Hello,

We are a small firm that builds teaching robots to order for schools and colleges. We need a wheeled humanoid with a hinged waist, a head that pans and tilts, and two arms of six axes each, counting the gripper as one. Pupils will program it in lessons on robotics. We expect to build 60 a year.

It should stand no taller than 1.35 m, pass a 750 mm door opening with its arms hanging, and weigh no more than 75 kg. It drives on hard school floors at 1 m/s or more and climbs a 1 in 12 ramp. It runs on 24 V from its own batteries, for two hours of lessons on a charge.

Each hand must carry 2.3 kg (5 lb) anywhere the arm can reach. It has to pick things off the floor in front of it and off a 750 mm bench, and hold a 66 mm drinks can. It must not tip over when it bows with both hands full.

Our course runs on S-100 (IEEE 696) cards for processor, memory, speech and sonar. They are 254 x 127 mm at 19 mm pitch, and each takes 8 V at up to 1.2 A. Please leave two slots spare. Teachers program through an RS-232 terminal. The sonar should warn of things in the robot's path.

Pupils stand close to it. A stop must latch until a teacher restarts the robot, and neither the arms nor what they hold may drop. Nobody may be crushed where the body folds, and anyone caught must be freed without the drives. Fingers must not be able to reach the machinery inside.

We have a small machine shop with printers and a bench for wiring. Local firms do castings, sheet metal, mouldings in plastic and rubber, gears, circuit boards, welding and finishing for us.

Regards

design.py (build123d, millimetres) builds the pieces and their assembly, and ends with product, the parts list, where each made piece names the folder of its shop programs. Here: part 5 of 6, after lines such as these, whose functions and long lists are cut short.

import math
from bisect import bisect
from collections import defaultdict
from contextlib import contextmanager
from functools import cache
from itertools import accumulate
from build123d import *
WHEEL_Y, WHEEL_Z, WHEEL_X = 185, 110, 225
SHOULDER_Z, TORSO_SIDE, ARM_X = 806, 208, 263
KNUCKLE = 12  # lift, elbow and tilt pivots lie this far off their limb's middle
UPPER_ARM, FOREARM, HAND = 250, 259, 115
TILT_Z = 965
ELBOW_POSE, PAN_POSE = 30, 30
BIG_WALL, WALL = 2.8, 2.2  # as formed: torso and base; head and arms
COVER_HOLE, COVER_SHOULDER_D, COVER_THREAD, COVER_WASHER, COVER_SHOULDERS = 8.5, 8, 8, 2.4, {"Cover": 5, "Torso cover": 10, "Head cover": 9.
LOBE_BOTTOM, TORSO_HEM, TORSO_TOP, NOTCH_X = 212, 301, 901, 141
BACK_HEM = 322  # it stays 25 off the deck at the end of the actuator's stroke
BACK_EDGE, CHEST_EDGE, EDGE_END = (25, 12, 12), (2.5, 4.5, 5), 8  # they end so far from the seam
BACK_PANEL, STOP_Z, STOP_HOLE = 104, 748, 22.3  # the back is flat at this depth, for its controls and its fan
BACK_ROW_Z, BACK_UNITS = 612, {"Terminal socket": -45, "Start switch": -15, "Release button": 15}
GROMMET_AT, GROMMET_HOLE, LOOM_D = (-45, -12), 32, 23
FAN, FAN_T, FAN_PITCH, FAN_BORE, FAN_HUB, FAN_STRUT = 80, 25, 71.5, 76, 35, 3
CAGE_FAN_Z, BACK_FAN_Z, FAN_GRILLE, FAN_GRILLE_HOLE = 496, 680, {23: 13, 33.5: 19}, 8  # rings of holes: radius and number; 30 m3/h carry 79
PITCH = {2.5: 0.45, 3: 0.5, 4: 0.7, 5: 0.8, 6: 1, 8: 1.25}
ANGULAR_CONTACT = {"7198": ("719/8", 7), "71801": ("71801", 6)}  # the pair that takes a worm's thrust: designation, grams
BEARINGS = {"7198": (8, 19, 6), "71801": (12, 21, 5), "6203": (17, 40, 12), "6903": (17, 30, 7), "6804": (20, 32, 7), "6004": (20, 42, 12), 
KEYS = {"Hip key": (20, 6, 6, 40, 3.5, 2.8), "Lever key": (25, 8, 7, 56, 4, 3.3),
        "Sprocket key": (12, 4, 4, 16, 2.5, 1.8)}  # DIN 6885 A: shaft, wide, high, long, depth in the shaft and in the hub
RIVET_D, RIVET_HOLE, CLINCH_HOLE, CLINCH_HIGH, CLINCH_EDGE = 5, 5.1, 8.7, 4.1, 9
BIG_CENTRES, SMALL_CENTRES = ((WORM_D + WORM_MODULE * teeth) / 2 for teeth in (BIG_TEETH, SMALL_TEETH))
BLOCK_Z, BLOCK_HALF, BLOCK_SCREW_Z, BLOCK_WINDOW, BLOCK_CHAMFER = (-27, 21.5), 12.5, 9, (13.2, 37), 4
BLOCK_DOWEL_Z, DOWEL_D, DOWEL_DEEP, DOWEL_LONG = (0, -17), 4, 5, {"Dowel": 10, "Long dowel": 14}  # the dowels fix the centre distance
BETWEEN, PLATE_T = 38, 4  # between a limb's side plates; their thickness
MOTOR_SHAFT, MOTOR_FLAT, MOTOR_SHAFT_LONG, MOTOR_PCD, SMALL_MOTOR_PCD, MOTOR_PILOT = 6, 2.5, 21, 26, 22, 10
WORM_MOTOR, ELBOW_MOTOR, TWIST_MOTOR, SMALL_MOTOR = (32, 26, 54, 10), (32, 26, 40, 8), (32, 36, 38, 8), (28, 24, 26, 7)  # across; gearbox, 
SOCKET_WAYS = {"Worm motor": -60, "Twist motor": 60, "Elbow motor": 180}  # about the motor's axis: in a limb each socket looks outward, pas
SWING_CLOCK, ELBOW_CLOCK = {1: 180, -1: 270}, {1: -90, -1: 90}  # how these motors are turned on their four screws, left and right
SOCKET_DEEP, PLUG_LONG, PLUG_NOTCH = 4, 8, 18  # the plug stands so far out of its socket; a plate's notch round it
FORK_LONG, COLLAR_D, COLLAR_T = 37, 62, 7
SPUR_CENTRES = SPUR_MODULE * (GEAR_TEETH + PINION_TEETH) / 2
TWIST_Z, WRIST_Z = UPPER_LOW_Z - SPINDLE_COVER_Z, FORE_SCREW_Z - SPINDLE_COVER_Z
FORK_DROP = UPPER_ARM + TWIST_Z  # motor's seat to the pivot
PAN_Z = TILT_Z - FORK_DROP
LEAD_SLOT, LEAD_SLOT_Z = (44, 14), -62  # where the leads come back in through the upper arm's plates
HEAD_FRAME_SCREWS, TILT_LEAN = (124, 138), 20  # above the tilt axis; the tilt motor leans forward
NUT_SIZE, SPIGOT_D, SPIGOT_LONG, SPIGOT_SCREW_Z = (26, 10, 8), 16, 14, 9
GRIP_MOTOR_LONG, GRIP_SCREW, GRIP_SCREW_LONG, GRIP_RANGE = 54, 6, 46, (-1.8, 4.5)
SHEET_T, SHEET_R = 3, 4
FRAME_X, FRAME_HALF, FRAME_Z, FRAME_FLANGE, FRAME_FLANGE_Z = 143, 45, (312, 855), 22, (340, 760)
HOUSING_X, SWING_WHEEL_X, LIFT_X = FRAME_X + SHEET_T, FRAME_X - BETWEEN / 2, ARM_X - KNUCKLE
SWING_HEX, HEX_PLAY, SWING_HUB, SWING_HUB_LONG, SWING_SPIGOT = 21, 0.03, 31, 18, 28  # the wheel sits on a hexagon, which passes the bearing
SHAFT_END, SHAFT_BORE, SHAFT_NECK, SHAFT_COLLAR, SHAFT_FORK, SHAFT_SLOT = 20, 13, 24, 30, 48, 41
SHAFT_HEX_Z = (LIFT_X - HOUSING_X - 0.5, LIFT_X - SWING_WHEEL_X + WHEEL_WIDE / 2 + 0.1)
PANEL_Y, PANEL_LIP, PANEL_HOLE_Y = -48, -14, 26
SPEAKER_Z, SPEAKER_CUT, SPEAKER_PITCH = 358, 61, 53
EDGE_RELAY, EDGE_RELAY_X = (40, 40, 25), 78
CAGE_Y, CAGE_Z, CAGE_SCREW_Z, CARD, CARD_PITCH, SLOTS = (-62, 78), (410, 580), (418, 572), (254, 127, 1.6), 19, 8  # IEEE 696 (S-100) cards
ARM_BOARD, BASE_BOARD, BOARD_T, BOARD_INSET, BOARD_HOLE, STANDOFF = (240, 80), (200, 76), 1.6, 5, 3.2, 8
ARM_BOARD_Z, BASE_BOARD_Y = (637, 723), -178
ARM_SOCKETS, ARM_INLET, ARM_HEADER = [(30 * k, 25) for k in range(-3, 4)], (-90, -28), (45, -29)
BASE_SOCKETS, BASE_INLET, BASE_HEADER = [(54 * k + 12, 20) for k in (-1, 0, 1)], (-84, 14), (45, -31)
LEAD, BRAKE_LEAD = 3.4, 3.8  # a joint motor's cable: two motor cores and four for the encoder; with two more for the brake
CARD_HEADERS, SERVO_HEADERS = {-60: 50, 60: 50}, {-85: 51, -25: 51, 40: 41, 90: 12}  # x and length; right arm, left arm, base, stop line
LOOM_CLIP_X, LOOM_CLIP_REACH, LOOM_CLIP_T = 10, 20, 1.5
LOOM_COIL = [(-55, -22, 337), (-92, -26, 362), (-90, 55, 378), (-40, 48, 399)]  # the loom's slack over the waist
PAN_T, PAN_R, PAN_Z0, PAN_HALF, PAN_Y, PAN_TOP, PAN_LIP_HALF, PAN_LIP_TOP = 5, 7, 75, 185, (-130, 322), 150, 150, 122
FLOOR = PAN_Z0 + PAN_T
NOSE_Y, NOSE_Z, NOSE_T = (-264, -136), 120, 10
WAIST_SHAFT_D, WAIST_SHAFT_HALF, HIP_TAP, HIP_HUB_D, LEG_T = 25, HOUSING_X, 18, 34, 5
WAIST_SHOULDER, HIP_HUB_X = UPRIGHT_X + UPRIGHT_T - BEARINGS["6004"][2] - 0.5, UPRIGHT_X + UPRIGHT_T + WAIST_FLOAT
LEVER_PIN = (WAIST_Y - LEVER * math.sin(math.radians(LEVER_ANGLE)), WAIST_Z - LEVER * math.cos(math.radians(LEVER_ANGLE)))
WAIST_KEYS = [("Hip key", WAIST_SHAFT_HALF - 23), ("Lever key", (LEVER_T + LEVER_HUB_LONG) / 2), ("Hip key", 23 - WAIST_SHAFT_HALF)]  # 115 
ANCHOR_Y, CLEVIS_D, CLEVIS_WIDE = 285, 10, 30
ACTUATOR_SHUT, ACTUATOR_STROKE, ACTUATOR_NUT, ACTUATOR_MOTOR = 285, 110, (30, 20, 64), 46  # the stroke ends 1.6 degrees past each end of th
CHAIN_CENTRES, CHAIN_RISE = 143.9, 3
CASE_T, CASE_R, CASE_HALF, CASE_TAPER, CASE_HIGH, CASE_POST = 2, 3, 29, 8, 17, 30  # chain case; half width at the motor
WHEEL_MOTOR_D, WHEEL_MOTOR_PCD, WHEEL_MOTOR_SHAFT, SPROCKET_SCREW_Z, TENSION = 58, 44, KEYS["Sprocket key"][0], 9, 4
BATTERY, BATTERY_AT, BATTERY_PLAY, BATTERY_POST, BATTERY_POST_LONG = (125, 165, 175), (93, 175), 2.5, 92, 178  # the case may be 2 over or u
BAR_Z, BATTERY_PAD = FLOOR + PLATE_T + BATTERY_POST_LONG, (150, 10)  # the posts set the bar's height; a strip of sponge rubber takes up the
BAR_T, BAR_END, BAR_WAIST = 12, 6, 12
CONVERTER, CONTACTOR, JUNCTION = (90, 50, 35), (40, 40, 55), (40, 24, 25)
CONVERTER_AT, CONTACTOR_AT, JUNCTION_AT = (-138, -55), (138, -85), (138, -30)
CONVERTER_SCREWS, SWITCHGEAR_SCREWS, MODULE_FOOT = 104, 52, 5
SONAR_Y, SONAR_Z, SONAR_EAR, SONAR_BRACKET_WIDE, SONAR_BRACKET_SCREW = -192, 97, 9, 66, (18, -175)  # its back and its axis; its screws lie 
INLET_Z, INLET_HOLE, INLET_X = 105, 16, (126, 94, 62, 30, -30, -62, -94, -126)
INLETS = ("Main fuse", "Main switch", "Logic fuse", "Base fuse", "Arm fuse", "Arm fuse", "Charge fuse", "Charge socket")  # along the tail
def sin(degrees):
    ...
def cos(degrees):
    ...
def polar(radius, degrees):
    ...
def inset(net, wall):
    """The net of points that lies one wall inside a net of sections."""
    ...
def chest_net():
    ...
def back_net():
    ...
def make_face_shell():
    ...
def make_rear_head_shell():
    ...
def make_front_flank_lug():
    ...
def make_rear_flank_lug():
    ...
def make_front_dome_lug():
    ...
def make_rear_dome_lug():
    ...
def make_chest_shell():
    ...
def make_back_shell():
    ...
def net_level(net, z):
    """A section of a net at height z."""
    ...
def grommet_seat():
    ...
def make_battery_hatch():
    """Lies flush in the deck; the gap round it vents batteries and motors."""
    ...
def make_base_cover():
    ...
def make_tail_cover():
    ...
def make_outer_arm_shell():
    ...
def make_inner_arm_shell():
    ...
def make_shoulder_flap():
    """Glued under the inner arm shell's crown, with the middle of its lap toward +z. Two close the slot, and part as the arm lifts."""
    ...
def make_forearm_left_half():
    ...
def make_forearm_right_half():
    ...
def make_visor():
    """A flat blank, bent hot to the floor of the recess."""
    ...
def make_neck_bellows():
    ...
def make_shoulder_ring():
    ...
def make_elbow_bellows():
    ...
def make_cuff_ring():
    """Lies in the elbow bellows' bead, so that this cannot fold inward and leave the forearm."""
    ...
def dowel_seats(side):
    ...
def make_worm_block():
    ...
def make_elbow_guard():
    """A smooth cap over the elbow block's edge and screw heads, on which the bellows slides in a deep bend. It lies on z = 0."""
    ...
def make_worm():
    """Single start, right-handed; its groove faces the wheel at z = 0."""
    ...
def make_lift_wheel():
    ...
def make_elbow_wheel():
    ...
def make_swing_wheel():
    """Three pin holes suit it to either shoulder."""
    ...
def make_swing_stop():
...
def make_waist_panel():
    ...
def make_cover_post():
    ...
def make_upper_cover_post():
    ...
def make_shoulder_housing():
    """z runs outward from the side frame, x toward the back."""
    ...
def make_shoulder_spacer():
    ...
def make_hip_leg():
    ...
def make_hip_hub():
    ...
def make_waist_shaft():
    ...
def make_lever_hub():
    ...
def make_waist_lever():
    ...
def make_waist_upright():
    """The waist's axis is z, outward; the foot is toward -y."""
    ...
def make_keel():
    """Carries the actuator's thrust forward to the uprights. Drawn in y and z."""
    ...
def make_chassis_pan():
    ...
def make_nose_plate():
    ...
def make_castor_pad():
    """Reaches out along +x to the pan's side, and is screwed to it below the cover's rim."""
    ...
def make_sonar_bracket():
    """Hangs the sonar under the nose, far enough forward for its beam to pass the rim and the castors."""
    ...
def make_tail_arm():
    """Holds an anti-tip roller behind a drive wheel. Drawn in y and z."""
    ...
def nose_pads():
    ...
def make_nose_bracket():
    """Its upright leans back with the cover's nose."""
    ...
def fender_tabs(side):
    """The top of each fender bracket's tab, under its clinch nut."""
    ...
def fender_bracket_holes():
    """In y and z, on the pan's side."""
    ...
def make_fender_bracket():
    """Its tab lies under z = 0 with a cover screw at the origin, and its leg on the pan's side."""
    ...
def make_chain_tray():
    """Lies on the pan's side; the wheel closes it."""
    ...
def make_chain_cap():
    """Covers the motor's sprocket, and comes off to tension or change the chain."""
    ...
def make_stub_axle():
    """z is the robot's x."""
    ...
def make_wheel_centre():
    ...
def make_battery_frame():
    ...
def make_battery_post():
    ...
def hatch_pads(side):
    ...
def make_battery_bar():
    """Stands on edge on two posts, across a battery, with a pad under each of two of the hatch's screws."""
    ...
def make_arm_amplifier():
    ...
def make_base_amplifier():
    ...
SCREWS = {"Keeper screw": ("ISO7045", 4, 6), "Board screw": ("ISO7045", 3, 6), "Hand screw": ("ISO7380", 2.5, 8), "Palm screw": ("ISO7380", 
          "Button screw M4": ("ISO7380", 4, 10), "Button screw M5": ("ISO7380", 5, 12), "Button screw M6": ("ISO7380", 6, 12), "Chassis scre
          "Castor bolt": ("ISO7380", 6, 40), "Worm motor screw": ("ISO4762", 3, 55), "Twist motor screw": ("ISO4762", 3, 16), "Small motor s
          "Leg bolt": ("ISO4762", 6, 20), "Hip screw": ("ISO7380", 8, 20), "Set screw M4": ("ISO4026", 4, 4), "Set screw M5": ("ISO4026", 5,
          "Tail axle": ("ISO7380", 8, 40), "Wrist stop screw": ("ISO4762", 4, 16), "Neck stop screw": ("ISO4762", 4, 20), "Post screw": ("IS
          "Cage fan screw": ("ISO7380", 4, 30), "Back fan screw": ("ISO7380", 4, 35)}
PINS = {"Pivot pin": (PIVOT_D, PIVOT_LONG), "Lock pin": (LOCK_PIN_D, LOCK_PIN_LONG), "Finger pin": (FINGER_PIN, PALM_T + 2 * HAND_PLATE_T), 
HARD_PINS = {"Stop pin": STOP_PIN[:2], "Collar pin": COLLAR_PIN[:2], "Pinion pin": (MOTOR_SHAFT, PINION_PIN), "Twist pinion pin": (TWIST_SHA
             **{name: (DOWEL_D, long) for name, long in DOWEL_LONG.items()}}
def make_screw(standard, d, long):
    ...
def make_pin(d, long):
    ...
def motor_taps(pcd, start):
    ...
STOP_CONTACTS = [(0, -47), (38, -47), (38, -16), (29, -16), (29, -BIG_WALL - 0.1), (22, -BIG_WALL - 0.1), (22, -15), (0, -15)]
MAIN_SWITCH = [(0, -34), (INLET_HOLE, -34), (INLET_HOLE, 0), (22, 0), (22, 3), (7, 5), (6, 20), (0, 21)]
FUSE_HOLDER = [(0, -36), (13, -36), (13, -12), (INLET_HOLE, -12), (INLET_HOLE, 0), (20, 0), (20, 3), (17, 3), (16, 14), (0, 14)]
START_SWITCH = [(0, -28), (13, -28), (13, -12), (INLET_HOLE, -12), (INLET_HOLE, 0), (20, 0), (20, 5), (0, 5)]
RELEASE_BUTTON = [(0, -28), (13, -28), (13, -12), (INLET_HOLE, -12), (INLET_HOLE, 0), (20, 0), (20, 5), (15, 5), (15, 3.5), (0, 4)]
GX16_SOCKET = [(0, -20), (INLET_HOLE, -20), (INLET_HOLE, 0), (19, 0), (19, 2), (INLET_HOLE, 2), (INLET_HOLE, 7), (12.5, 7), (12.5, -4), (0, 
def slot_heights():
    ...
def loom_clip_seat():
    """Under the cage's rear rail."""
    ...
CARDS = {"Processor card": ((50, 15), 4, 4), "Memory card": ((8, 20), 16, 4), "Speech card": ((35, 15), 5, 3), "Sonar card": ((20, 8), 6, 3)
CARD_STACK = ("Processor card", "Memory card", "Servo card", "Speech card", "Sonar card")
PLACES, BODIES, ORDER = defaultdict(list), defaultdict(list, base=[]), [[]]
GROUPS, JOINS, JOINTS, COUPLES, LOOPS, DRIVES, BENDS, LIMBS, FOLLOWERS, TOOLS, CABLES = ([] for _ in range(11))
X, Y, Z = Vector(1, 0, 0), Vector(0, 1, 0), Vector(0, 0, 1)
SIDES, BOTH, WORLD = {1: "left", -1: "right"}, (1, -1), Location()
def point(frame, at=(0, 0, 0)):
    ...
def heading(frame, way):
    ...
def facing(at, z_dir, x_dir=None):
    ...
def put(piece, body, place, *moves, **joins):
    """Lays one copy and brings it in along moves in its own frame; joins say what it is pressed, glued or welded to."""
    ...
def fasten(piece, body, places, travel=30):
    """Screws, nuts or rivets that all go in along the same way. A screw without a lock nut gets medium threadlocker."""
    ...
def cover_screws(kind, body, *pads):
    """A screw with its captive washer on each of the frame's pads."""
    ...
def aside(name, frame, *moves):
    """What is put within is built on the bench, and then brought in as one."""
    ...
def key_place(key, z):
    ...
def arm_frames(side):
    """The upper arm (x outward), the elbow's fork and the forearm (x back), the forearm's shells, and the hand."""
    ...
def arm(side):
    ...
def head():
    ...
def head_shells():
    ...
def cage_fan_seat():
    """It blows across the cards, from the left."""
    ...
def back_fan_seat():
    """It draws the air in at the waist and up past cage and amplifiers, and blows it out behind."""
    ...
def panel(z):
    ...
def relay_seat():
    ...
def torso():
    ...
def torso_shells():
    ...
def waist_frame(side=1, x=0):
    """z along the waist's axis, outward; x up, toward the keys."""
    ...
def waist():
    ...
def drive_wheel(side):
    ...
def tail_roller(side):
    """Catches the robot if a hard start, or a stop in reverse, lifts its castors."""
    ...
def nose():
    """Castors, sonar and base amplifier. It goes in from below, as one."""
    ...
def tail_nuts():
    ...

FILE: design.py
def base():
    pan = put("Chassis pan", "base", WORLD)
    for seat in tail_nuts():
        put("Clinch nut", "base", seat, Z * 20, press=pan)
    for side in BOTH:
        put("Battery frame", "base", Pos(side * BATTERY_AT[0], BATTERY_AT[1], FLOOR), Z * 220)
        for end, tab in zip(("front", "rear"), fender_tabs(side)):
            with aside(f"{SIDES[side]} {end} fender bracket", tab.location, X * 40):
                put("Clinch nut", "base", tab.location, Z * 20, press=put("Fender bracket", "base", tab.location))
        fasten("Yoke screw", "base", [facing((side * (PAN_HALF + SHEET_T), *spot), X * side) for spot in fender_bracket_holes()], 50)
        tail_roller(side)
        drive_wheel(side)
    for piece, x in zip(INLETS, INLET_X):
        put(piece, "base", facing((x, PAN_Y[1], INLET_Z), Y), Z * 50)
        put("Panel nut", "base", facing((x, PAN_Y[1] - PAN_T, INLET_Z), -Y), Z * 50)
    waist()
    for piece, frame, screws in (("Converter", Pos(*CONVERTER_AT, FLOOR) * Rot(0, 0, 90), CONVERTER_SCREWS), ("Contactor", Pos(*CONTACTOR_AT, FLOOR), SWITCHGEAR_SCREWS),
                                 ("Junction block", Pos(*JUNCTION_AT, FLOOR), SWITCHGEAR_SCREWS)):
        put(piece, "base", frame, Z * 100)
        fasten("Button screw M4", "base", [frame * Pos(way * screws / 2, 0, MODULE_FOOT) for way in BOTH], 80)
    for side in BOTH:
        cell = Pos(side * BATTERY_AT[0], BATTERY_AT[1], FLOOR)
        for way in BOTH:
            put("Battery post", "base", cell * Pos(0, way * BATTERY_POST, PLATE_T), Z * 140)
            put("Post screw", "base", cell * facing((0, way * BATTERY_POST, -PAN_T), -Z), Z * 30)
    nose()
    for side in BOTH:
        put("Hip key", "torso", waist_frame(side) * key_place(*WAIST_KEYS[0]), Z * 30)
        with aside(f"{SIDES[side]} hip", waist_frame(side), Z * 70):
            hub = put("Hip hub", "torso", waist_frame(side, HIP_HUB_X))
            put("Hip leg", "torso", facing((side * (HOUSING_X + LEG_T / 2) - LEG_T / 2, 0, 0), X, Y), Z * side * 20, weld=hub)
        put("Hip screw", "torso", waist_frame(side, HOUSING_X + LEG_T), Z * 60)


def batteries():
    """To change them, switch off and take off the back shell and the hatch."""
    for side in BOTH:
        cell, bar = (Pos(side * BATTERY_AT[0], BATTERY_AT[1], z) for z in (FLOOR, BAR_Z))
        put("Battery", "base", cell, Z * 220, rests="Chassis pan-1")
        with aside(f"{SIDES[side]} battery bar", WORLD, Z * 50):
            put("Battery pad", "base", bar, Z * -20, glue=put("Battery bar", "base", Pos(side * BATTERY_AT[0], 0)))
        fasten("Chassis screw M6", "base", [bar * Pos(0, way * BATTERY_POST, BAR_END) for way in BOTH], 50)


def base_covers():
    """They go on over the wired robot, and come off again with only the torso's shells removed. Then a driver reaches the switchgear from above."""
    fender_pads = lambda tail: [fender_tabs(side)[tail].offset(CLINCH_HIGH).location for side in BOTH]
    with aside("tail cover", WORLD, Vector(0, 70, 25)):
        put("Tail trim", "base", WORLD, Z * -100, glue=put("Tail cover", "base", WORLD))
    cover_screws("Cover", "base", *(seat * Pos(0, 0, CLINCH_HIGH) for seat in tail_nuts()), *fender_pads(True))
    with aside("base cover", WORLD, Vector(0, -20, 21), Y * -580):
        put("Edge trim", "base", WORLD, Z * -160, glue=put("Base cover", "base", WORLD))
    put("Grommet", "base", grommet_seat(), Y * 360)
    put("Battery hatch", "base", WORLD, Vector(0, 3, 3.5), Y * 45, Z * 34.5, Y * 100, Z * 120)
    cover_screws("Cover", "base", *(pad.location for pad in (*nose_pads(), *hatch_pads(1), *hatch_pads(-1))), *fender_pads(False))


def cable(d, finish, *runs):
    """Each run is a body, a frame and the points that the cable passes there."""
    stations = [(body, Vector(point(frame, spot))) for body, frame, *spots in runs for spot in spots]
    legs = [(b - a) * (b - a).length ** 2 for (_, a), (_, b) in zip(stations, stations[1:])]
    CABLES.append({"d": d, "finish": f"{finish} plastic", "through": [[body, point(Pos(p)), heading(WORLD, (a + b).normalized())] for (body, p), a, b in zip(stations, legs[:1] + legs, legs + legs[-1:])]})


def plug(frame, spot, rise=22):
    """A cable's start, standing in a socket of a board."""
    return frame, (*spot, STANDOFF + BOARD_T + 1), (*spot, STANDOFF + rise)


def motor_plug(face, size, way=None, *run_in):
    """A lead's end: the points of run_in, given from the socket's mouth, and then straight into the socket of a gear motor."""
    return face * socket_mouth(size, way).location, *run_in, (0, 0, PLUG_LONG), (0, 0, 1 - SOCKET_DEEP)


def quarter_turn(toward, d=BRAKE_LEAD):
    """The run-in of a lead that turns aside behind its plug, on three diameters."""
    return [(*polar(3 * d * (1 - cos(turn)), toward), PLUG_LONG + 3 * d * sin(turn)) for turn in (90, 45)]

def arm_harness(side):
    """The leads leave the shoulder's fork through its cheeks and cross the lift on its axis, so that lifting takes no length from them.
    The grip motor is plugged before it goes into the wrist tube, the others from outside the plates."""
    name, (upper, elbow, fore, _, _) = SIDES[side], arm_frames(side)
    board, arm_, forearm_, knuckle = panel(ARM_BOARD_Z[side > 0]), f"{name} upper arm", f"{name} forearm", upper * Pos(-KNUCKLE, 0)
    swing_face = Pos(side * SWING_WHEEL_X, BIG_CENTRES, SHOULDER_Z + BLOCK_Z[0]) * Rot(0, 0, 90 + SWING_CLOCK[side])
    elbow_face = fore * Pos(SMALL_CENTRES - KNUCKLE, 0, BLOCK_Z[0]) * Rot(0, 0, ELBOW_CLOCK[side])
    spindle_face = lambda limb, z: limb * facing((-SPUR_CENTRES, 0, z), -Z, -X)
    cable(BRAKE_LEAD, "grey", ("torso", *plug(board, ARM_SOCKETS[0])), ("torso", *motor_plug(swing_face, WORM_MOTOR, SOCKET_WAYS["Worm motor"], *quarter_turn(45 + 45 * side))))

    def to_forearm(lane, way, *tail):
        gap = lane * BRAKE_LEAD
        return [(arm_, upper, (0, gap, TWIST_Z + 8)), (f"{name} elbow fork", elbow, (0, gap, FORK_DROP - 25), (0, gap, FORK_LONG - 1), (7, way * 11, 29 + gap), (2 - gap, way * 27, 22)),
                (forearm_, fore, (-gap, way * 27, -10), *tail)]

    leads = [  # size, place in the shaft's bore, side of the fork, lane there, whether it comes back in through the plate's slot, and the way on
        (BRAKE_LEAD, 216, -1, 0.6, False, [(arm_, upper, (14, -31, -55), (30, -30, -85)),
                                           (arm_, *motor_plug(knuckle * Pos(BIG_CENTRES, 0, BLOCK_Z[0]), WORM_MOTOR, SOCKET_WAYS["Worm motor"], *quarter_turn(115)))]),
        (BRAKE_LEAD, 144, -1, -0.6, True, [(arm_, upper, (0, -14, -82), (1, -11, -115)), *to_forearm(-1, side, (6, side * 26, -45), (9, side * 26.5, -66)),
                                           (forearm_, *motor_plug(elbow_face, ELBOW_MOTOR, SOCKET_WAYS["Elbow motor"], *quarter_turn(90)))]),
        (BRAKE_LEAD, -72, 1, -1, False, [(arm_, upper, (-18, 31, -45)), (arm_, *motor_plug(spindle_face(upper, TWIST_Z), TWIST_MOTOR, SOCKET_WAYS["Twist motor"], *quarter_turn(-55)))]),
        (LEAD, 0, 1, 0, True, [(arm_, upper, (-1, 11, -84), (-3, 7, -115)),
                               *to_forearm(0, 1, (-7, 26, -35), (-18, 23, -48), (-17, 9, -54), (-6, 5, -60), (-4.5, 3, -95), (-2, 0, WRIST_Z + 8), (0, 0, WRIST_Z - 25), (0, 0, SPIGOT_LONG + GRIP_MOTOR_LONG - FOREARM - 2))]),
        (LEAD, 72, 1, 1, True, [(arm_, upper, (3, 14, -82), (2, 11, -115)), *to_forearm(1, 1, (-9, 26.5, -30), (-17.5, 23, -39)),
                                (forearm_, *motor_plug(spindle_face(fore, WRIST_Z), SMALL_MOTOR, None, *quarter_turn(0, LEAD)))])]
    for socket, (d, angle, way, lane, inward, runs) in zip(ARM_SOCKETS[1:], leads):
        (y, z), gap = polar(BRAKE_LEAD, angle), lane * (LEAD + 0.1)
        shaft = [(x, y, z) for x in (-190, -150, -130, -SHAFT_SLOT - 6)] + [(-36, way * 4, gap), (-27.5, way * 14, gap), (-19, way * (26 + lane), gap)]
        outside = [(0, way * (33 + gap), 0), (KNUCKLE + gap - 2, way * 31, -20)] + [(KNUCKLE + gap, way * 27.5, LEAD_SLOT_Z + 17), (KNUCKLE + gap, way * 20, LEAD_SLOT_Z - 2)] * inward
        cable(d, "grey", ("torso", *plug(board, socket)), (f"{name} shoulder", knuckle, *shaft), (arm_, knuckle, *outside), *runs)


def head_harness():
    neck = Rot(0, 0, PAN_POSE) * facing((0, 0, TILT_Z), -Z, Y)
    tilt = neck * Pos(-KNUCKLE, 0) * Rot(0, TILT_LEAN, 0) * Pos(SMALL_CENTRES, 0, BLOCK_Z[0])
    cable(LEAD, "grey", ("torso", *plug(panel(ARM_BOARD_Z[0]), ARM_SOCKETS[-1])), ("torso", *motor_plug(Pos(SPUR_CENTRES, 0, PAN_Z), SMALL_MOTOR, None, (15, -20, 70), (0, 0, 25))))
    cable(BRAKE_LEAD, "grey", ("torso", *plug(panel(ARM_BOARD_Z[1]), ARM_SOCKETS[-1])), ("neck", neck, (0, -8, FORK_DROP + 25), (0, 0, FORK_DROP), (0, 0, FORK_LONG - 1), (7, 11, 29), (2, 27, 22)),
          ("head", neck, (-2, 28, -15), (-26, 26, -50)), ("head", *motor_plug(tilt, ELBOW_MOTOR, SOCKET_WAYS["Elbow motor"], *quarter_turn(115))))


def loom_strand(k):
    """The stations of the k-th of the six cables over the waist: through the grommet, round a free half coil, and through the clip under the card cage."""
    clip, hole = loom_clip_seat() * Pos(LOOM_CLIP_REACH, 0, LOOM_D / 2 + LOOM_CLIP_T), grommet_seat().position
    line = [*(hole + Z * up for up in (-28, -8, 4, 14)), *map(Vector, LOOM_COIL), *(clip.position + X * along for along in (-16, 0, 16))]
    across, spots = X, []
    for before, here, after in zip(line[:1] + line, line, line[1:] + line[-1:]):
        way = (after - before).normalized()
        across = way.cross(across).cross(way)
        spots.append(Plane(here, across, way).from_local_coords(polar(LOOM_D / 3, 60 * k)))
    return ("base", WORLD, *spots[:6]), ("torso", WORLD, *spots[6:])


def base_harness():
    board = Pos(0, BASE_BOARD_Y, NOSE_Z + NOSE_T)
    post = lambda side, way: [(side * BATTERY_AT[0] + way * (BATTERY[0] / 2 - 14), BATTERY_AT[1] + 14 - BATTERY[1] / 2 - y, FLOOR + BATTERY[2] - 7) for y in (0, 25)]
    stud = lambda at, size, x, y: [(at[0] + x * size[0] / 4, at[1] + y * size[0] / 4, FLOOR + size[2] + z) for z in (6, 22)]
    junction = lambda k: stud(JUNCTION_AT, JUNCTION, 4 * k / 3, 0)  # right arm, minus, left arm
    inlet = lambda x: [point(board, spot) for spot in plug(board, (BASE_INLET[0] + x, BASE_INLET[1]))[:0:-1]]
    coil = lambda x: [(CONTACTOR_AT[0] + x, CONTACTOR_AT[1] + y, 125) for y in (CONTACTOR[1] / 2, 32)]
    duct = lambda side, k: [(side * (PAN_HALF - 19), y, PAN_TOP + 7 * k) for y in (70, 110, 225, 265)]  # beside a battery, toward the tail
    over_keel = lambda k: [(x, 286, z + 6 * k) for x, z in ((-30, 180), (0, 204), (110, 185))]

    def tag(piece, x, nth=0):
        """A terminal behind the tail's panel."""
        y = PAN_Y[1] + {"Main switch": MAIN_SWITCH, "Charge socket": GX16_SOCKET}.get(piece, FUSE_HOLDER)[0][1]
        return [(INLET_X[INLETS.index(piece) + nth] + x, y - back, INLET_Z + up) for back, up in ((0, 0), (10, 6))]

    for d, colour, spots in (
            (5, "black", [*post(1, -1), *post(-1, 1)[::-1]]),
            (5, "red", [*post(1, 1), *duct(1, 6), *tag("Main fuse", 4)[::-1]]),
            (5, "red", [*tag("Main fuse", -4), *tag("Main switch", 4)[::-1]]),
            (5, "red", [*tag("Main switch", -4), *duct(1, 1)[::-1], *stud(CONTACTOR_AT, CONTACTOR, 1, 0)[::-1]]),
            (5, "red", [*stud(CONTACTOR_AT, CONTACTOR, -1, 0), *duct(1, 2), (110, 278, 150), (45, 278, 135), *tag("Base fuse", 4)[::-1]]),
            (5, "red", [*tag("Base fuse", -4), (40, 278, 143), (110, 278, 158), *duct(1, 3)[::-1], (150, -50, 172), (90, -132, 165), (-40, -134, 166), *inlet(3.6)]),
            (5, "black", [*post(-1, -1), (-135, 10, 180), (-115, -115, 165), *inlet(-3.6)]),
            (5, "red", [*tag("Base fuse", 4), (30, 274, 180), (0, 274, 208), (-28, 274, 180), *tag("Arm fuse", 4)[::-1]]),
            (5, "red", [*tag("Arm fuse", 4), *tag("Arm fuse", 4, 1)[::-1]]),
            *((4, "red", [*tag("Arm fuse", -4, k), *over_keel(k), *duct(1, 4 + k)[::-1], (150 - 20 * k, 0, 165), *junction(1 - 2 * k)[::-1]]) for k in (0, 1)),
            (5, "black", [*post(-1, -1), (-60, 55, 232), (90, 30, 215), *junction(0)[::-1]]),
            (5, "red", [*tag("Main switch", -4), *tag("Logic fuse", 4)[::-1]]),
            (3, "red", [*tag("Logic fuse", -4), (30, 267, 185), (0, 267, 208), (-BATTERY_AT[0], 280, 185), *duct(-1, 2)[::-1], (-170, -50, 155), *stud(CONVERTER_AT, CONVERTER, 0, -1)[::-1]]),
            (3, "black", [*post(-1, -1), (-145, 20, 175), *stud(CONVERTER_AT, CONVERTER, 0, 1)[::-1]]),
            (3, "red", [*stud(CONVERTER_AT, CONVERTER, 0, -1), (-105, -55, 142), (80, -55, 142), (112, -50, 138), *coil(-10)[::-1]]),
            (3, "black", [*coil(10), *junction(0)[::-1]]),
            (3, "red", [*tag("Charge socket", 2), *tag("Charge fuse", -4)[::-1]]),
            (5, "red", [*tag("Charge fuse", 4), (-35, 296, 185), (0, 296, 204), (35, 296, 185), *tag("Main switch", 4)[::-1]]),
            (3, "black", [*tag("Charge socket", -2), *duct(-1, 0)[::-1], (-150, 58, 215), *post(-1, -1)[::-1]])):
        cable(d, colour, ("base", WORLD, *spots))
    for side in BOTH:
        socket = Pos(side * (PAN_HALF - PAN_T - 116), WHEEL_Y - CHAIN_CENTRES, WHEEL_Z + CHAIN_CENTRES * sin(CHAIN_RISE))
        cable(8, "black", ("base", *plug(board, BASE_SOCKETS[1 + side])), ("base", socket, (0, -150, 62), (0, -25, 62), (0, 0, 48), (0, 0, 34)))
    cable(8, "black", ("base", *plug(board, BASE_SOCKETS[1])), ("base", Pos(0, ANCHOR_Y, LEVER_PIN[1]), (32, -400, 12), (30, -260, 40), (0, -190, 46), (0, -163, 46)))

    def riser(d, k, lane, start, *end):
        """From the base over the waist, and up behind the cards at x = lane."""
        turn = [(LOOM_CLIP_X + 36, 62, CAGE_Z[0] - 6 - 4 * k), ((LOOM_CLIP_X + 36 + lane) / 2, 84, CAGE_Z[0] - 4 - 3 * k), (lane, CAGE_Y[1] + 12, CAGE_Z[0] + 22)]
        cable(d, "black", ("base", WORLD, *start), *loom_strand(k), ("torso", WORLD, *turn), *end)

    header = lambda slot, x: [(x, y, slot_heights()[slot] + 5) for y in (CAGE_Y[1] + 13, CAGE_Y[1] + (-4 if CARD_STACK[slot - 1] == "Servo card" else 6.5))]
    over = lambda x: [(x, CAGE_Y[1] + 12, CAGE_Z[1] - 15), (x, 50, CAGE_Z[1] + 25)]
    behind = lambda profile, z, x: [(x, BACK_PANEL + profile[0][1] - off, z) for off in (18, 0)]
    *arm_headers, base_header, stop_header = SERVO_HEADERS
    for k, (z, x) in enumerate(zip(ARM_BOARD_Z, arm_headers)):
        riser(7, k, 4 + 8 * k, [*junction(2 * k - 1), (116 + 10 * k, 6, 195), (-15, 2 + 9 * k, 236)], ("torso", WORLD, over(4 + 8 * k)[0], (40 + 9 * k, 40, CAGE_Z[1] + 20)), ("torso", panel(z), *plug(board, ARM_INLET)[:0:-1]))
        cable(1.3, "grey", ("torso", WORLD, *header(3, x)[::-1], *over(x)), ("torso", panel(z), *plug(board, ARM_HEADER)[:0:-1]))
    start, release, terminal = (BACK_UNITS[name] for name in ("Start switch", "Release button", "Terminal socket"))
    relay = lambda k: [point(relay_seat(), (EDGE_RELAY[0] * (2 - k) / 5, 0, EDGE_RELAY[2] + z)) for z in (6, 22)]
    cable(6.2, "black", ("base", WORLD, *coil(0), (108, -8, 200), (-15, -7, 244)), *loom_strand(2), ("torso", WORLD, (60, 38, 385), *relay(0)[::-1]))
    fan_side = lambda seat, x, y: [point(seat, (x * (FAN / 2 + out), y * (FAN / 2 + out), FAN_T - 1)) for out in (12, 0)]
    edge_end = lambda net, hem, size, x: min(net_level(inset(net, BIG_WALL + size[2] / 2), hem + size[1]), key=lambda p: abs(p.X - x))
    lobes, hems = ([edge_end(chest_net(), hem, CHEST_EDGE, side * x) for side in BOTH] for hem, x in ((LOBE_BOTTOM, 164), (TORSO_HEM, NOTCH_X - 10)))
    back_edge = Vector(point(Rot(0, 0, 180), edge_end(back_net(), BACK_HEM, BACK_EDGE, -110)))
    for d, colour, spots in (
            (5.7, "black", [*relay(1), (92, 60, 385), (108, CAGE_Y[1] + 11, CAGE_Z[0] + 22), *over(108), (40, 30, STOP_Z - 15), *behind(STOP_CONTACTS, STOP_Z, 8)]),
            (5.4, "black", [*behind(STOP_CONTACTS, STOP_Z, -8)[::-1], (-14, 34, BACK_FAN_Z), *behind(START_SWITCH, BACK_ROW_Z, start - 3)]),
            (4, "black", [*behind(START_SWITCH, BACK_ROW_Z, start + 3)[::-1], *behind(RELEASE_BUTTON, BACK_ROW_Z, release - 3)]),
            (4, "red", [*header(3, stop_header)[::-1], *over(stop_header), *behind(RELEASE_BUTTON, BACK_ROW_Z, release + 3)]),
            (3, "black", [*relay(2), (102, 60, 385), (116, CAGE_Y[1] + 8, CAGE_Z[0] + 22), *over(116), *fan_side(back_fan_seat(), 1, 0)]),
            (3, "black", [*relay(2), (120, 56, 375), (160, 62, 392), (172, 35, 415), *fan_side(cage_fan_seat(), 0, -1)]),
            (3, "yellow", [*relay(3), (106, 62, 362), back_edge + Z * 12, back_edge]),
            (3, "yellow", [*relay(4), (122, 40, 350), (146, 56, 328), (176, 20, 318), (178, -18, 275), lobes[0] + Z * 12, lobes[0]]),
            *((3, "yellow", [lobe, lobe + Z * 12, (side * 168, -48, 275), (side * 152, -62, 318), hem + Z * 12, hem]) for side, lobe, hem in zip(BOTH, lobes, hems)),
            (4.5, "grey", [*header(1, -55)[::-1], *over(-55), *behind(GX16_SOCKET, BACK_ROW_Z, terminal)])):
        cable(d, colour, ("torso", WORLD, *spots))
    riser(3, 3, 78, [(-21, SONAR_Y - 8, SONAR_Z), (-38, SONAR_Y - 6, SONAR_Z + 4), (-42, SONAR_Y + 20, NOSE_Z - 8), (-42, PAN_Y[0] - 16, NOSE_Z - 9), (-42, PAN_Y[0] - 3, NOSE_Z - 1), (-42, PAN_Y[0] - 3, 135),
                     (-42, -90, 190), (-42, -20, 225)], ("torso", WORLD, *header(5, 78)))
    riser(7.5, 4, base_header, [*(point(board, spot) for spot in plug(board, BASE_HEADER, 18)[1:]), (40, -175, 170), (45, -100, 200), (42, 0, 215), (-10, 20, 232)], ("torso", WORLD, *header(3, base_header)))
    cable(7.5, "black", ("base", WORLD, *[(*CONVERTER_AT, FLOOR + CONVERTER[2] + z) for z in (0, 30)], (-110, -5, 215)), *loom_strand(5),
          ("torso", WORLD, (55, 25, 398), (58, -15, 400), (58, CAGE_Y[0] + 22, 408), (58, CAGE_Y[0] + 3, CAGE_Z[0] + 7)))
    cable(3, "grey", ("torso", WORLD, (28, PANEL_Y + SHEET_T + 2, SPEAKER_Z), (50, 0, SPEAKER_Z), (66, 75, SPEAKER_Z + 15), (68, CAGE_Y[1] + 15, CAGE_Z[0]), *header(4, 68)))


def build():
    base()
    torso()
    for side in BOTH:
        arm(side)
        arm_harness(side)
    head()
    head_harness()
    batteries()
    base_harness()
    base_covers()
    torso_shells()
    head_shells()


# ================================================================ bill of materials
BLUE, BLACK, RUBBER = "#22579c plastic", "black plastic", "black rubber"
MADE = {
    ("ABS", BLUE): "Face shell, Rear head shell, Chest shell, Back shell, Base cover, Tail cover, Battery hatch, Outer arm shell, Inner arm shell, Forearm left half, Forearm right half",
    ("ABS", BLACK): "Front flank lug, Rear flank lug, Front dome lug, Rear dome lug",
    ("PA12", BLACK): "Elbow guard",
    ("acrylic", "#07080c plastic"): "Visor",
    ("rubber EPDM", RUBBER): "Neck bellows, Elbow bellows, Shoulder ring, Shoulder flap",
    ("aluminium 5052-H32", "black paint"): "Chassis pan, Chain tray, Chain cap",
    ("aluminium 5052-H32", "aluminium"): "Nose bracket, Fender bracket, Sonar bracket, Side frame, Shoulder yoke, Board panel, Waist panel",
    ("aluminium 6061-T6", "aluminium"): "Nose plate, Castor pad, Keel, Waist upright, Battery frame, Battery post, Battery bar, Wheel centre, Cover post, Upper cover post, Shoulder housing, Shoulder spacer, Worm block, Twist block, Wrist block, Gear spacer, "
                                        "Upper arm plate, Forearm plate, Head plate, Neck plate, Head frame, Cover block, Tie bar, Arm bridge, Wrist tube, Palm, Hand plate, Finger",
    ("aluminium 7075-T6", "aluminium"): "Twist fork",
    ("steel C45", "steel"): "Stub axle, Waist shaft, Shoulder shaft, Worm",
    ("case-hardening steel 16MnCr5", "steel"): "Spur gear, Pinion, Twist pinion",
    ("structural steel S355", "blackened steel"): "Waist lever, Lever hub, Hip leg, Hip hub, Tail arm, Swing stop",
    ("stainless steel 304", "stainless steel"): "Grip link, Cuff ring",
    ("phosphor bronze", "bronze"): "Swing wheel, Lift wheel, Elbow wheel, Grip nut",
    ("FR4", "green plastic"): "Arm amplifier, Base amplifier, Servo card",
}


def thread(male, d, start, end, pitch=None):
    return {"male": male, "d": d, "pitch": pitch or PITCH[d], "from": [round(v, 3) for v in start], "to": [round(v, 3) for v in end]}


def face_taps(d, pcd, start, deep):
    return [thread(False, d, (*spot, 0), (*spot, -deep)) for spot in motor_taps(pcd, start)]


def bought(name, material, finish, grams, **more):
    return {"bought": name, "material": material, "finish": finish, "grams": grams, **more}


def gear_motor(piece, name, grams, taps, shaft_grams=6, **shaft):
    return {piece: bought(name, "steel", "zinc steel", grams, threads=taps), f"{piece} shaft": bought(name, "steel", "steel", shaft_grams, **shaft)}


def panel_thread(male, start, end, d=INLET_HOLE, pitch=1):
    return [thread(male, d, (0, 0, start), (0, 0, end), pitch)]


CASTOR = "swivel castor, top plate 77 x 67 for M6, 75 x 25 grey rubber, 60 kg"
ACTUATOR = f"linear actuator 24 V 100 W, 1800 N, 20 mm/s, stroke {ACTUATOR_STROKE}, self-locking lead screw, with potentiometer, limit switches and manual override"
STOP = "latching mushroom emergency stop switch, bush M22, 2 NC, 24 V 6 A"
COVER_SCREW = "cross-recessed shoulder screw M6, shoulder 8 x {}, with captive EPDM washer and locking patch"
TAIL_WHEEL = "nylon wheel 50 x 20, 100 kg, plain bore, with steel axle sleeve 12 x 22 for M8"
AXIAL_FAN = "axial fan 80 x 80 x 25, closed corners for through screws, 24 V 3.5 W, 79 m3/h"
CARD_CAGE = "S-100 card cage with slotted sides and an 8-slot motherboard"
ENCODER, BRAKED = "multi-turn absolute encoder", "spring-applied brake 24 V 1.5 W 0.03 N m"
FUSES = {"Base fuse": 30, "Arm fuse": 10, "Logic fuse": "slow 10", "Charge fuse": 5}  # amperes; slow, for the converter's inrush
BOUGHT = {
    **{name: {"bought": f"{standard} M{d}x{long}", "finish": "blackened steel" if name == "Chassis screw M6" else "zinc steel"} for name, (standard, d, long) in SCREWS.items()},
    **{name: {"bought": f"ISO2338 {d}x{long}"} for name, (d, long) in PINS.items()},
    **{name: bought(f"hardened dowel pin {d} m6 x {long}, steel, DIN 6325", "hardened steel, 60 HRC", "ground steel", round(d * d * long / 162, 1)) for name, (d, long) in HARD_PINS.items()},
    **{f"Bearing {size} {ring} ring": {"bought": f"BEARING {size}"} for size in BEARINGS if size not in ANGULAR_CONTACT for ring in ("inner", "outer")},
    **{f"Bearing {size} {ring} ring": bought("angular contact ball bearing {} AC, {} x {} x {}".format(name, *BEARINGS[size]), "bearing steel 100Cr6", "steel", round(share * grams, 1))
       for size, (name, grams) in ANGULAR_CONTACT.items() for ring, share in (("inner", 0.3), ("outer", 0.7))},
    **{f"{kind} screw": bought(COVER_SCREW.format(long), "steel", "blackened steel", 5.5, threads=[thread(True, 6, (0, 0, 0), (0, 0, -COVER_THREAD))]) for kind, long in COVER_SHOULDERS.items()},
    **{f"{kind} washer": bought(COVER_SCREW.format(long), "rubber EPDM", RUBBER, 0.2) for kind, long in COVER_SHOULDERS.items()},
    "Clevis screw": bought("shoulder screw 10 x 30, M8, ISO 7379, 12.9", "alloy steel 12.9", "blackened steel", 32.7, threads=[thread(True, 8, (0, 0, -2.8), (0, 0, -13))]),
    "Wheel motor screw": {"bought": "ISO4017 M5x12"},
    "Lock nut": {"bought": "ISO7040 M6"},
    "Clevis nut": {"bought": "ISO7040 M8"},
    "Clinch nut": {"bought": "CLINCH M6"},
    "Rivet": {"bought": f"RIVET {RIVET_D}x{2 * SHEET_T}"},
    "Battery pad": bought("self-adhesive EPDM foam strip 12 x 10, firm, by the metre", "foam", RUBBER, 4),
    "Finger pad": bought("nitrile rubber strip 15 x 2, by the metre", "rubber", RUBBER, 0.9),
    **{name: bought(f"hexagon standoff M3 x {long}, male and female, brass", "brass", "brass", grams, threads=[thread(True, 3, (0, 0, 0), (0, 0, -6)), thread(False, 3, (0, 0, long), (0, 0, long - 6))])
       for name, long, grams in (("Standoff", STANDOFF, 2), ("Cap standoff", CASE_POST, 6.7))},
    "Pivot bush": bought("flanged sintered bush 10 x 16 x 8, flange 22 x 3", "sintered bronze", "bronze", 10),
    "Worm shim": bought("bearing shim ring 17 x 21, steel, picked from 0.2 to 0.8 thick in steps of 0.02", "spring steel", "steel", 0.5),
    "Cuff clamp": bought("stepless low-profile boot clamp 64 x 5 x 0.6, stainless steel", "stainless steel", "stainless steel", 5.5, flexible=True),
    "Circlip 20": bought("shaft circlip DIN 471 20 x 1.2, groove 19 x 1.3", "spring steel", "blackened steel", 1.3, flexible=True),
    "Circlip 17": bought("shaft circlip DIN 471 17 x 1, groove 16.2 x 1.1", "spring steel", "blackened steel", 0.8, flexible=True),
    "Hip key": bought("parallel key DIN6885 A 6 x 6 x 40, steel C45", "steel C45", "steel", 11),
    "Lever key": bought("parallel key DIN6885 A 8 x 7 x 56, steel C45", "steel C45", "steel", 24),
    "Sprocket key": bought("parallel key DIN6885 A 4 x 4 x 16, steel C45", "steel C45", "steel", 1.9),
    "Stop post": bought("spacer sleeve 8 x 4.3 x 10, steel", "steel", "zinc steel", 2.8),
    **gear_motor("Worm motor", f"DC servo gear motor 24 V 30 W, 32 mm, planetary gearbox 15:1, 1.2 N m at 200 rpm, with {ENCODER} and spring-applied brake 24 V 3 W 0.06 N m", 335, face_taps(3, MOTOR_PCD, 45, 8)),
    **gear_motor("Elbow motor", f"DC servo gear motor 24 V 22 W, 32 mm, planetary gearbox 15:1, 0.75 N m at 225 rpm, with {ENCODER} and {BRAKED}", 260, face_taps(3, MOTOR_PCD, 45, 8)),
    **gear_motor("Twist motor", f"DC servo gear motor 24 V 15 W, 32 mm, planetary gearbox 200:1, 5.3 N m at 15 rpm, with {ENCODER} and {BRAKED}", 295, face_taps(3, MOTOR_PCD, 90, 8), 11),
    **gear_motor("Small motor", f"DC servo gear motor 24 V 6 W, 28 mm, planetary gearbox 100:1, 1.2 N m at 30 rpm, with {ENCODER}", 140, face_taps(2.5, SMALL_MOTOR_PCD, 90, 8)),
    **gear_motor("Grip motor", "DC spindle gear motor 24 V 6 W, 16 mm, gearbox 44:1, lead screw M6 x 1, with encoder", 45, [], 11, threads=[thread(True, GRIP_SCREW, (0, 0, 0), (0, 0, -GRIP_SCREW_LONG))]),
    **gear_motor("Wheel motor", "DC gear motor 24 V 100 W, 58 mm, planetary gearbox 13.5:1, with spring brake and encoder", 1800, face_taps(5, WHEEL_MOTOR_PCD, 0, 10), 35),
    "Waist actuator": bought(ACTUATOR, "aluminium", "grey paint", 1900),
    "Actuator rod": bought(ACTUATOR, "stainless steel", "stainless steel", 400),
    "Motor sprocket": bought("hub sprocket 06B-1, 13 teeth, bore 12, with keyway and set screw", "steel C45", "blackened steel", 70, threads=[thread(False, 5, (12, 0, SPROCKET_SCREW_Z), (WHEEL_MOTOR_SHAFT / 2 + KEYS["Sprocket key"][5], 0, SPROCKET_SCREW_Z))]),
    "Wheel sprocket": bought("plate sprocket 06B-1, 26 teeth, bore 48, four holes", "steel C45", "blackened steel", 110),
    "Chain": bought("roller chain ISO 606 06B, 50 links with joining link", "steel", "blackened steel", 195),
    "Tyre": bought("solid rubber tyre 220 x 42, ribbed, for a 160 rim", "rubber", RUBBER, 800),
    "Castor plate": bought(CASTOR, "steel", "zinc steel", 153),
    "Castor fork": bought(CASTOR, "steel", "zinc steel", 194),
    "Castor wheel": bought(CASTOR, "PP", "#5c6064 plastic", 92),
    "Tail roller": bought(TAIL_WHEEL, "PA6", BLACK, 40),
    "Tail sleeve": bought(TAIL_WHEEL, "steel", "zinc steel", 10),
    "Battery": bought("sealed lead-acid battery 12 V 24 Ah", "ABS", BLACK, 8500),
    "Converter": bought("DC-DC converter 24 V to +8 V 12 A and +-16 V 1 A, 130 W", "aluminium", "aluminium", 450),
    "Contactor": bought("DC contactor 24 V coil with suppressor, 80 A, with one auxiliary NO contact", "PA6", BLACK, 250),
    "Junction block": bought("junction block with three studs, 50 A", "PA6", BLACK, 40),
    **{name: bought(f"panel fuse holder, bush M16 x 1, with fuse 6.3 x 32, {amps} A 32 V", "bakelite", BLACK, 18, threads=panel_thread(True, 0, -12)) for name, amps in FUSES.items()},
    "Main fuse": bought("resettable thermal fuse (push-button circuit breaker) 50 A 32 V DC, bush M16 x 1", "bakelite", BLACK, 30, threads=panel_thread(True, 0, -12)),
    "Sonar": bought("electrostatic sonar transducer 50 kHz in its housing", "ABS", BLACK, 25),
    "Main switch": bought("battery toggle switch 60 A 24 V DC, bush M16 x 1", "brass", "chrome", 45, threads=panel_thread(True, 0, -12)),
    "Charge socket": bought("charging socket GX16, 2 pins, 24 V 5 A", "zinc", "chrome", 12, threads=panel_thread(True, 0, -12)),
    "Terminal socket": bought("data socket GX16, 5 pins, for an RS-232 terminal", "zinc", "chrome", 12, threads=panel_thread(True, 0, -12)),
    "Start switch": bought("key switch, springs back, key comes out at rest, 1 NO, 24 V 3 A, bush M16 x 1", "zinc", "chrome", 25, threads=panel_thread(True, 0, -12)),
    "Release button": bought("momentary push button switch, shrouded, yellow, 1 NO, 24 V 3 A, bush M16 x 1", "PA6", "yellow plastic", 10, threads=panel_thread(True, 0, -12)),
    "Hand key": bought("hexagon key 4 mm, bent to order with arms of 104 and 60", "alloy steel", "blackened steel", 18),
    "Key clip": bought("self-adhesive nylon clip for a 4 mm rod", "PA6", BLACK, 0.4, flexible=True),
    "Back safety edge": bought("pressure-sensitive safety edge 12 x 37, hollow EPDM, self-adhesive, trips under 25 N, 8k2 end resistor, ISO 13856-2", "rubber EPDM", RUBBER, 95),
    "Chest safety edge": bought("miniature pressure-sensitive safety edge 5 x 7, self-adhesive, trips under 15 N, three lengths in series, ISO 13856-2", "rubber EPDM", RUBBER, 14),
    "Edge relay": bought("safety relay for 8k2 sensing edges, 24 V 1 W, 2 force-guided NO contacts 4 A, 15 ms", "PA6", "yellow plastic", 60),
    "Fan": bought(AXIAL_FAN, "PBT-GF30", BLACK, 48),
    "Fan rotor": bought(AXIAL_FAN, "PBT-GF30", BLACK, 30),
    "Fan nut": {"bought": "ISO10511 M4"},
    "Panel nut": bought("panel nut M16 x 1", "brass", "chrome", 3, threads=panel_thread(False, 0, 3)),
    "Stop button": bought(STOP, "PA6", "red plastic", 30, threads=panel_thread(True, 0, -14, 22, 1.5)),
    "Stop contacts": bought(STOP, "PA6", BLACK, 35, threads=panel_thread(False, -BIG_WALL - 0.1, -15, 22, 1.5)),
    "Grommet": bought("split rubber grommet for a 32 mm hole, 32 x 23, 3 mm panel", "rubber", RUBBER, 5, flexible=True),
    "Loom clip": bought("cushioned cable clamp for a 23 mm loom, 12 wide, for M4", "steel", "zinc steel", 11),
    "Loudspeaker": bought("speech loudspeaker, 66 mm square frame, 8 ohm 5 W", "steel", "black paint", 138),
    "Card cage": bought(CARD_CAGE, "aluminium", "aluminium", 900,
                        threads=[thread(False, 5, (side * FRAME_X, way * PANEL_HOLE_Y, z), (side * (FRAME_X - 12), way * PANEL_HOLE_Y, z)) for side in BOTH for way in BOTH for z in CAGE_SCREW_Z]
                        + [thread(False, 4, point(loom_clip_seat()), point(loom_clip_seat(), (0, 0, -8)))]),
    "Motherboard": bought(CARD_CAGE, "FR4", "green plastic", 600),
    **{name: bought(f"S-100 {name.lower()}, 8 V 1.2 A", "FR4", "green plastic", 280) for name in CARDS},
    **{name: bought("rubber edge beading 5 mm, by the metre", "rubber", RUBBER, grams) for name, grams in (("Edge trim", 40), ("Tail trim", 15))},
    "Head seam bead": bought("rubber seam strip 3 mm, by the metre", "rubber", RUBBER, 6),
    "Torso seam bead": bought("rubber seam strip 3 x 3 mm, by the metre", "rubber", RUBBER, 15),
    "Arm seam bead": bought("rubber seam strip 4 mm, by the metre", "rubber", RUBBER, 6),
    "Forearm seam bead": bought("rubber seam strip 4 x 2.4 mm, by the metre", "rubber", RUBBER, 5),
}


def tolerances():
    """The dowel holes that set a worm's centre distance lie true to 0.04, and the flats under a swing wheel to 0.01."""
    plate = lambda centres, lean=0: [(*spot, PLATE_T / 2) for spot in block_holes(centres, lean, BLOCK_DOWEL_Z)]
    dowels = {"Worm block": [seat.offset(-DOWEL_DEEP / 2).origin for side in BOTH for seat in dowel_seats(side)],
              "Upper arm plate": plate(BIG_CENTRES), "Forearm plate": plate(SMALL_CENTRES), "Head plate": plate(SMALL_CENTRES, TILT_LEAN)}
    flats = [{"at": point(WORLD, (*polar((SWING_HEX - HEX_PLAY) / 2, angle), sum(SHAFT_HEX_Z) / 2)), "place": 0.01} for angle in range(0, 360, 60)]
    return {**{piece: {"features": [{"at": point(WORLD, at), "position": 0.04} for at in spots]} for piece, spots in dowels.items()}, "Shoulder shaft": {"features": flats},
            "together": [["Swing wheel", "Swing stop"], ["Chassis pan", "Waist upright"]]}


if __name__ == "__main__":
    build()
    assembly = Compound(children=[
        *[place * piece for piece in [make_face_shell()] for place in PLACES["Face shell"]],  # Face shell
        *[place * piece for piece in [make_rear_head_shell()] for place in PLACES["Rear head shell"]],  # Rear head shell
        *[place * piece for piece in [make_chest_shell()] for place in PLACES["Chest shell"]],  # Chest shell
        *[place * piece for piece in [make_back_shell()] for place in PLACES["Back shell"]],  # Back shell
        *[place * piece for piece in [make_base_cover()] for place in PLACES["Base cover"]],  # Base cover
        *[place * piece for piece in [make_tail_cover()] for place in PLACES["Tail cover"]],  # Tail cover
        *[place * piece for piece in [make_battery_hatch()] for place in PLACES["Battery hatch"]],  # Battery hatch
        *[place * piece for piece in [make_outer_arm_shell()] for place in PLACES["Outer arm shell"]],  # Outer arm shell
        *[place * piece for piece in [make_inner_arm_shell()] for place in PLACES["Inner arm shell"]],  # Inner arm shell
        *[place * piece for piece in [make_forearm_left_half()] for place in PLACES["Forearm left half"]],  # Forearm left half
        *[place * piece for piece in [make_forearm_right_half()] for place in PLACES["Forearm right half"]],  # Forearm right half
        *[place * piece for piece in [make_front_flank_lug()] for place in PLACES["Front flank lug"]],  # Front flank lug
        *[place * piece for piece in [make_rear_flank_lug()] for place in PLACES["Rear flank lug"]],  # Rear flank lug
        *[place * piece for piece in [make_front_dome_lug()] for place in PLACES["Front dome lug"]],  # Front dome lug
        *[place * piece for piece in [make_rear_dome_lug()] for place in PLACES["Rear dome lug"]],  # Rear dome lug

        *[place * piece for piece in [make_elbow_guard()] for place in PLACES["Elbow guard"]],  # Elbow guard
        *[place * piece for piece in [make_visor()] for place in PLACES["Visor"]],  # Visor
        *[place * piece for piece in [make_neck_bellows()] for place in PLACES["Neck bellows"]],  # Neck bellows
        *[place * piece for piece in [make_elbow_bellows()] for place in PLACES["Elbow bellows"]],  # Elbow bellows
        *[place * piece for piece in [make_shoulder_ring()] for place in PLACES["Shoulder ring"]],  # Shoulder ring
        *[place * piece for piece in [make_shoulder_flap()] for place in PLACES["Shoulder flap"]],  # Shoulder flap
        *[place * piece for piece in [make_chassis_pan()] for place in PLACES["Chassis pan"]],  # Chassis pan
        *[place * piece for piece in [make_chain_tray()] for place in PLACES["Chain tray"]],  # Chain tray
        *[place * piece for piece in [make_chain_cap()] for place in PLACES["Chain cap"]],  # Chain cap
        *[place * piece for piece in [make_nose_bracket()] for place in PLACES["Nose bracket"]],  # Nose bracket
        *[place * piece for piece in [make_fender_bracket()] for place in PLACES["Fender bracket"]],  # Fender bracket
        *[place * piece for piece in [make_sonar_bracket()] for place in PLACES["Sonar bracket"]],  # Sonar bracket
        *[place * piece for piece in [make_side_frame()] for place in PLACES["Side frame"]],  # Side frame
        *[place * piece for piece in [make_shoulder_yoke()] for place in PLACES["Shoulder yoke"]],  # Shoulder yoke
        *[place * piece for piece in [make_board_panel()] for place in PLACES["Board panel"]],  # Board panel
        *[place * piece for piece in [make_waist_panel()] for place in PLACES["Waist panel"]],  # Waist panel
        *[place * piece for piece in [make_nose_plate()] for place in PLACES["Nose plate"]],  # Nose plate
        *[place * piece for piece in [make_castor_pad()] for place in PLACES["Castor pad"]],  # Castor pad
        *[place * piece for piece in [make_keel()] for place in PLACES["Keel"]],  # Keel
        *[place * piece for piece in [make_waist_upright()] for place in PLACES["Waist upright"]],  # Waist upright
        *[place * piece for piece in [make_battery_frame()] for place in PLACES["Battery frame"]],  # Battery frame
        *[place * piece for piece in [make_battery_post()] for place in PLACES["Battery post"]],  # Battery post
        *[place * piece for piece in [make_battery_bar()] for place in PLACES["Battery bar"]],  # Battery bar
        *[place * piece for piece in [make_wheel_centre()] for place in PLACES["Wheel centre"]],  # Wheel centre
        *[place * piece for piece in [make_cover_post()] for place in PLACES["Cover post"]],  # Cover post
        *[place * piece for piece in [make_upper_cover_post()] for place in PLACES["Upper cover post"]],  # Upper cover post
        *[place * piece for piece in [make_shoulder_housing()] for place in PLACES["Shoulder housing"]],  # Shoulder housing
        *[place * piece for piece in [make_shoulder_spacer()] for place in PLACES["Shoulder spacer"]],  # Shoulder spacer
        *[place * piece for piece in [make_worm_block()] for place in PLACES["Worm block"]],  # Worm block
        *[place * piece for piece in [make_twist_block()] for place in PLACES["Twist block"]],  # Twist block
        *[place * piece for piece in [make_wrist_block()] for place in PLACES["Wrist block"]],  # Wrist block
        *[place * piece for piece in [make_gear_spacer()] for place in PLACES["Gear spacer"]],  # Gear spacer
        *[place * piece for piece in [make_upper_arm_plate()] for place in PLACES["Upper arm plate"]],  # Upper arm plate
        *[place * piece for piece in [make_forearm_plate()] for place in PLACES["Forearm plate"]],  # Forearm plate
        *[place * piece for piece in [make_head_plate()] for place in PLACES["Head plate"]],  # Head plate
        *[place * piece for piece in [make_neck_plate()] for place in PLACES["Neck plate"]],  # Neck plate
        *[place * piece for piece in [make_head_frame()] for place in PLACES["Head frame"]],  # Head frame
        *[place * piece for piece in [make_cover_block()] for place in PLACES["Cover block"]],  # Cover block
        *[place * piece for piece in [make_tie_bar()] for place in PLACES["Tie bar"]],  # Tie bar
        *[place * piece for piece in [make_arm_bridge()] for place in PLACES["Arm bridge"]],  # Arm bridge
        *[place * piece for piece in [make_wrist_tube()] for place in PLACES["Wrist tube"]],  # Wrist tube
        *[place * piece for piece in [make_palm()] for place in PLACES["Palm"]],  # Palm
        *[place * piece for piece in [make_hand_plate()] for place in PLACES["Hand plate"]],  # Hand plate
        *[place * piece for piece in [make_finger_pad()] for place in PLACES["Finger pad"]],  # Finger pad
        *[place * piece for piece in [make_finger()] for place in PLACES["Finger"]],  # Finger
        *[place * piece for piece in [make_twist_fork()] for place in PLACES["Twist fork"]],  # Twist fork
        *[place * piece for piece in [make_stub_axle()] for place in PLACES["Stub axle"]],  # Stub axle
        *[place * piece for piece in [make_waist_shaft()] for place in PLACES["Waist shaft"]],  # Waist shaft
        *[place * piece for piece in [make_shoulder_shaft()] for place in PLACES["Shoulder shaft"]],  # Shoulder shaft
        *[place * piece for piece in [make_worm()] for place in PLACES["Worm"]],  # Worm
        *[place * piece for piece in [make_spur_gear()] for place in PLACES["Spur gear"]],  # Spur gear
        *[place * piece for piece in [make_pinion()] for place in PLACES["Pinion"]],  # Pinion
        *[place * piece for piece in [make_twist_pinion()] for place in PLACES["Twist pinion"]],  # Twist pinion
        *[place * piece for piece in [make_waist_lever()] for place in PLACES["Waist lever"]],  # Waist lever
        *[place * piece for piece in [make_lever_hub()] for place in PLACES["Lever hub"]],  # Lever hub
        *[place * piece for piece in [make_hip_leg()] for place in PLACES["Hip leg"]],  # Hip leg
        *[place * piece for piece in [make_hip_hub()] for place in PLACES["Hip hub"]],  # Hip hub
        *[place * piece for piece in [make_tail_arm()] for place in PLACES["Tail arm"]],  # Tail arm
        *[place * piece for piece in [make_swing_stop()] for place in PLACES["Swing stop"]],  # Swing stop
        *[place * piece for piece in [make_grip_link()] for place in PLACES["Grip link"]],  # Grip link
        *[place * piece for piece in [make_cuff_ring()] for place in PLACES["Cuff ring"]],  # Cuff ring
        *[place * piece for piece in [make_swing_wheel()] for place in PLACES["Swing wheel"]],  # Swing wheel
        *[place * piece for piece in [make_lift_wheel()] for place in PLACES["Lift wheel"]],  # Lift wheel
        *[place * piece for piece in [make_elbow_wheel()] for place in PLACES["Elbow wheel"]],  # Elbow wheel
        *[place * piece for piece in [make_grip_nut()] for place in PLACES["Grip nut"]],  # Grip nut
        *[place * piece for piece in [make_arm_amplifier()] for place in PLACES["Arm amplifier"]],  # Arm amplifier
        *[place * piece for piece in [make_base_amplifier()] for place in PLACES["Base amplifier"]],  # Base amplifier
        *[place * piece for piece in [make_screw(*SCREWS["Keeper screw"])] for place in PLACES["Keeper screw"]],  # Keeper screw
        *[place * piece for piece in [make_screw(*SCREWS["Board screw"])] for place in PLACES["Board screw"]],  # Board screw
        *[place * piece for piece in [make_screw(*SCREWS["Hand screw"])] for place in PLACES["Hand screw"]],  # Hand screw
        *[place * piece for piece in [make_screw(*SCREWS["Palm screw"])] for place in PLACES["Palm screw"]],  # Palm screw
        *[place * piece for piece in [make_screw(*SCREWS["Yoke screw"])] for place in PLACES["Yoke screw"]],  # Yoke screw
        *[place * piece for piece in [make_screw(*SCREWS["Button screw M4"])] for place in PLACES["Button screw M4"]],  # Button screw M4
        *[place * piece for piece in [make_screw(*SCREWS["Button screw M5"])] for place in PLACES["Button screw M5"]],  # Button screw M5
        *[place * piece for piece in [make_screw(*SCREWS["Button screw M6"])] for place in PLACES["Button screw M6"]],  # Button screw M6
        *[place * piece for piece in [make_screw(*SCREWS["Chassis screw M6"])] for place in PLACES["Chassis screw M6"]],  # Chassis screw M6
        *[place * piece for piece in [make_screw(*SCREWS["Upright screw"])] for place in PLACES["Upright screw"]],  # Upright screw
        *[place * piece for piece in [make_screw(*SCREWS["Castor bolt"])] for place in PLACES["Castor bolt"]],  # Castor bolt
        *[place * piece for piece in [make_screw(*SCREWS["Worm motor screw"])] for place in PLACES["Worm motor screw"]],  # Worm motor screw
        *[place * piece for piece in [make_screw(*SCREWS["Twist motor screw"])] for place in PLACES["Twist motor screw"]],  # Twist motor screw
        *[place * piece for piece in [make_screw(*SCREWS["Small motor screw"])] for place in PLACES["Small motor screw"]],  # Small motor screw
        *[place * piece for piece in [make_screw(*SCREWS["Housing screw"])] for place in PLACES["Housing screw"]],  # Housing screw
        *[place * piece for piece in [make_screw(*SCREWS["Leg bolt"])] for place in PLACES["Leg bolt"]],  # Leg bolt
        *[place * piece for piece in [make_screw(*SCREWS["Hip screw"])] for place in PLACES["Hip screw"]],  # Hip screw
        *[place * piece for piece in [make_screw(*SCREWS["Back fan screw"])] for place in PLACES["Back fan screw"]],  # Back fan screw
        *[place * piece for piece in [make_screw(*SCREWS["Cage fan screw"])] for place in PLACES["Cage fan screw"]],  # Cage fan screw
        *[place * piece for piece in [make_screw(*SCREWS["Post screw"])] for place in PLACES["Post screw"]],  # Post screw
        *[place * piece for piece in [make_screw(*SCREWS["Set screw M4"])] for place in PLACES["Set screw M4"]],  # Set screw M4
        *[place * piece for piece in [make_screw(*SCREWS["Set screw M5"])] for place in PLACES["Set screw M5"]],  # Set screw M5
        *[place * piece for piece in [make_screw(*SCREWS["Tail axle"])] for place in PLACES["Tail axle"]],  # Tail axle
        *[place * piece for piece in [make_screw(*SCREWS["Wrist stop screw"])] for place in PLACES["Wrist stop screw"]],  # Wrist stop screw
        *[place * piece for piece in [make_screw(*SCREWS["Neck stop screw"])] for place in PLACES["Neck stop screw"]],  # Neck stop screw
        *[place * piece for piece in [make_pin(*PINS["Pivot pin"])] for place in PLACES["Pivot pin"]],  # Pivot pin
        *[place * piece for piece in [make_pin(*PINS["Lock pin"])] for place in PLACES["Lock pin"]],  # Lock pin
        *[place * piece for piece in [make_pin(*PINS["Finger pin"])] for place in PLACES["Finger pin"]],  # Finger pin
        *[place * piece for piece in [make_pin(*PINS["Link pin"])] for place in PLACES["Link pin"]],  # Link pin
        *[place * piece for piece in [make_pin(*HARD_PINS["Stop pin"])] for place in PLACES["Stop pin"]],  # Stop pin
        *[place * piece for piece in [make_pin(*HARD_PINS["Collar pin"])] for place in PLACES["Collar pin"]],  # Collar pin
        *[place * piece for piece in [make_pin(*HARD_PINS["Pinion pin"])] for place in PLACES["Pinion pin"]],  # Pinion pin
        *[place * piece for piece in [make_pin(*HARD_PINS["Twist pinion pin"])] for place in PLACES["Twist pinion pin"]],  # Twist pinion pin
        *[place * piece for piece in [make_pin(*HARD_PINS["Dowel"])] for place in PLACES["Dowel"]],  # Dowel
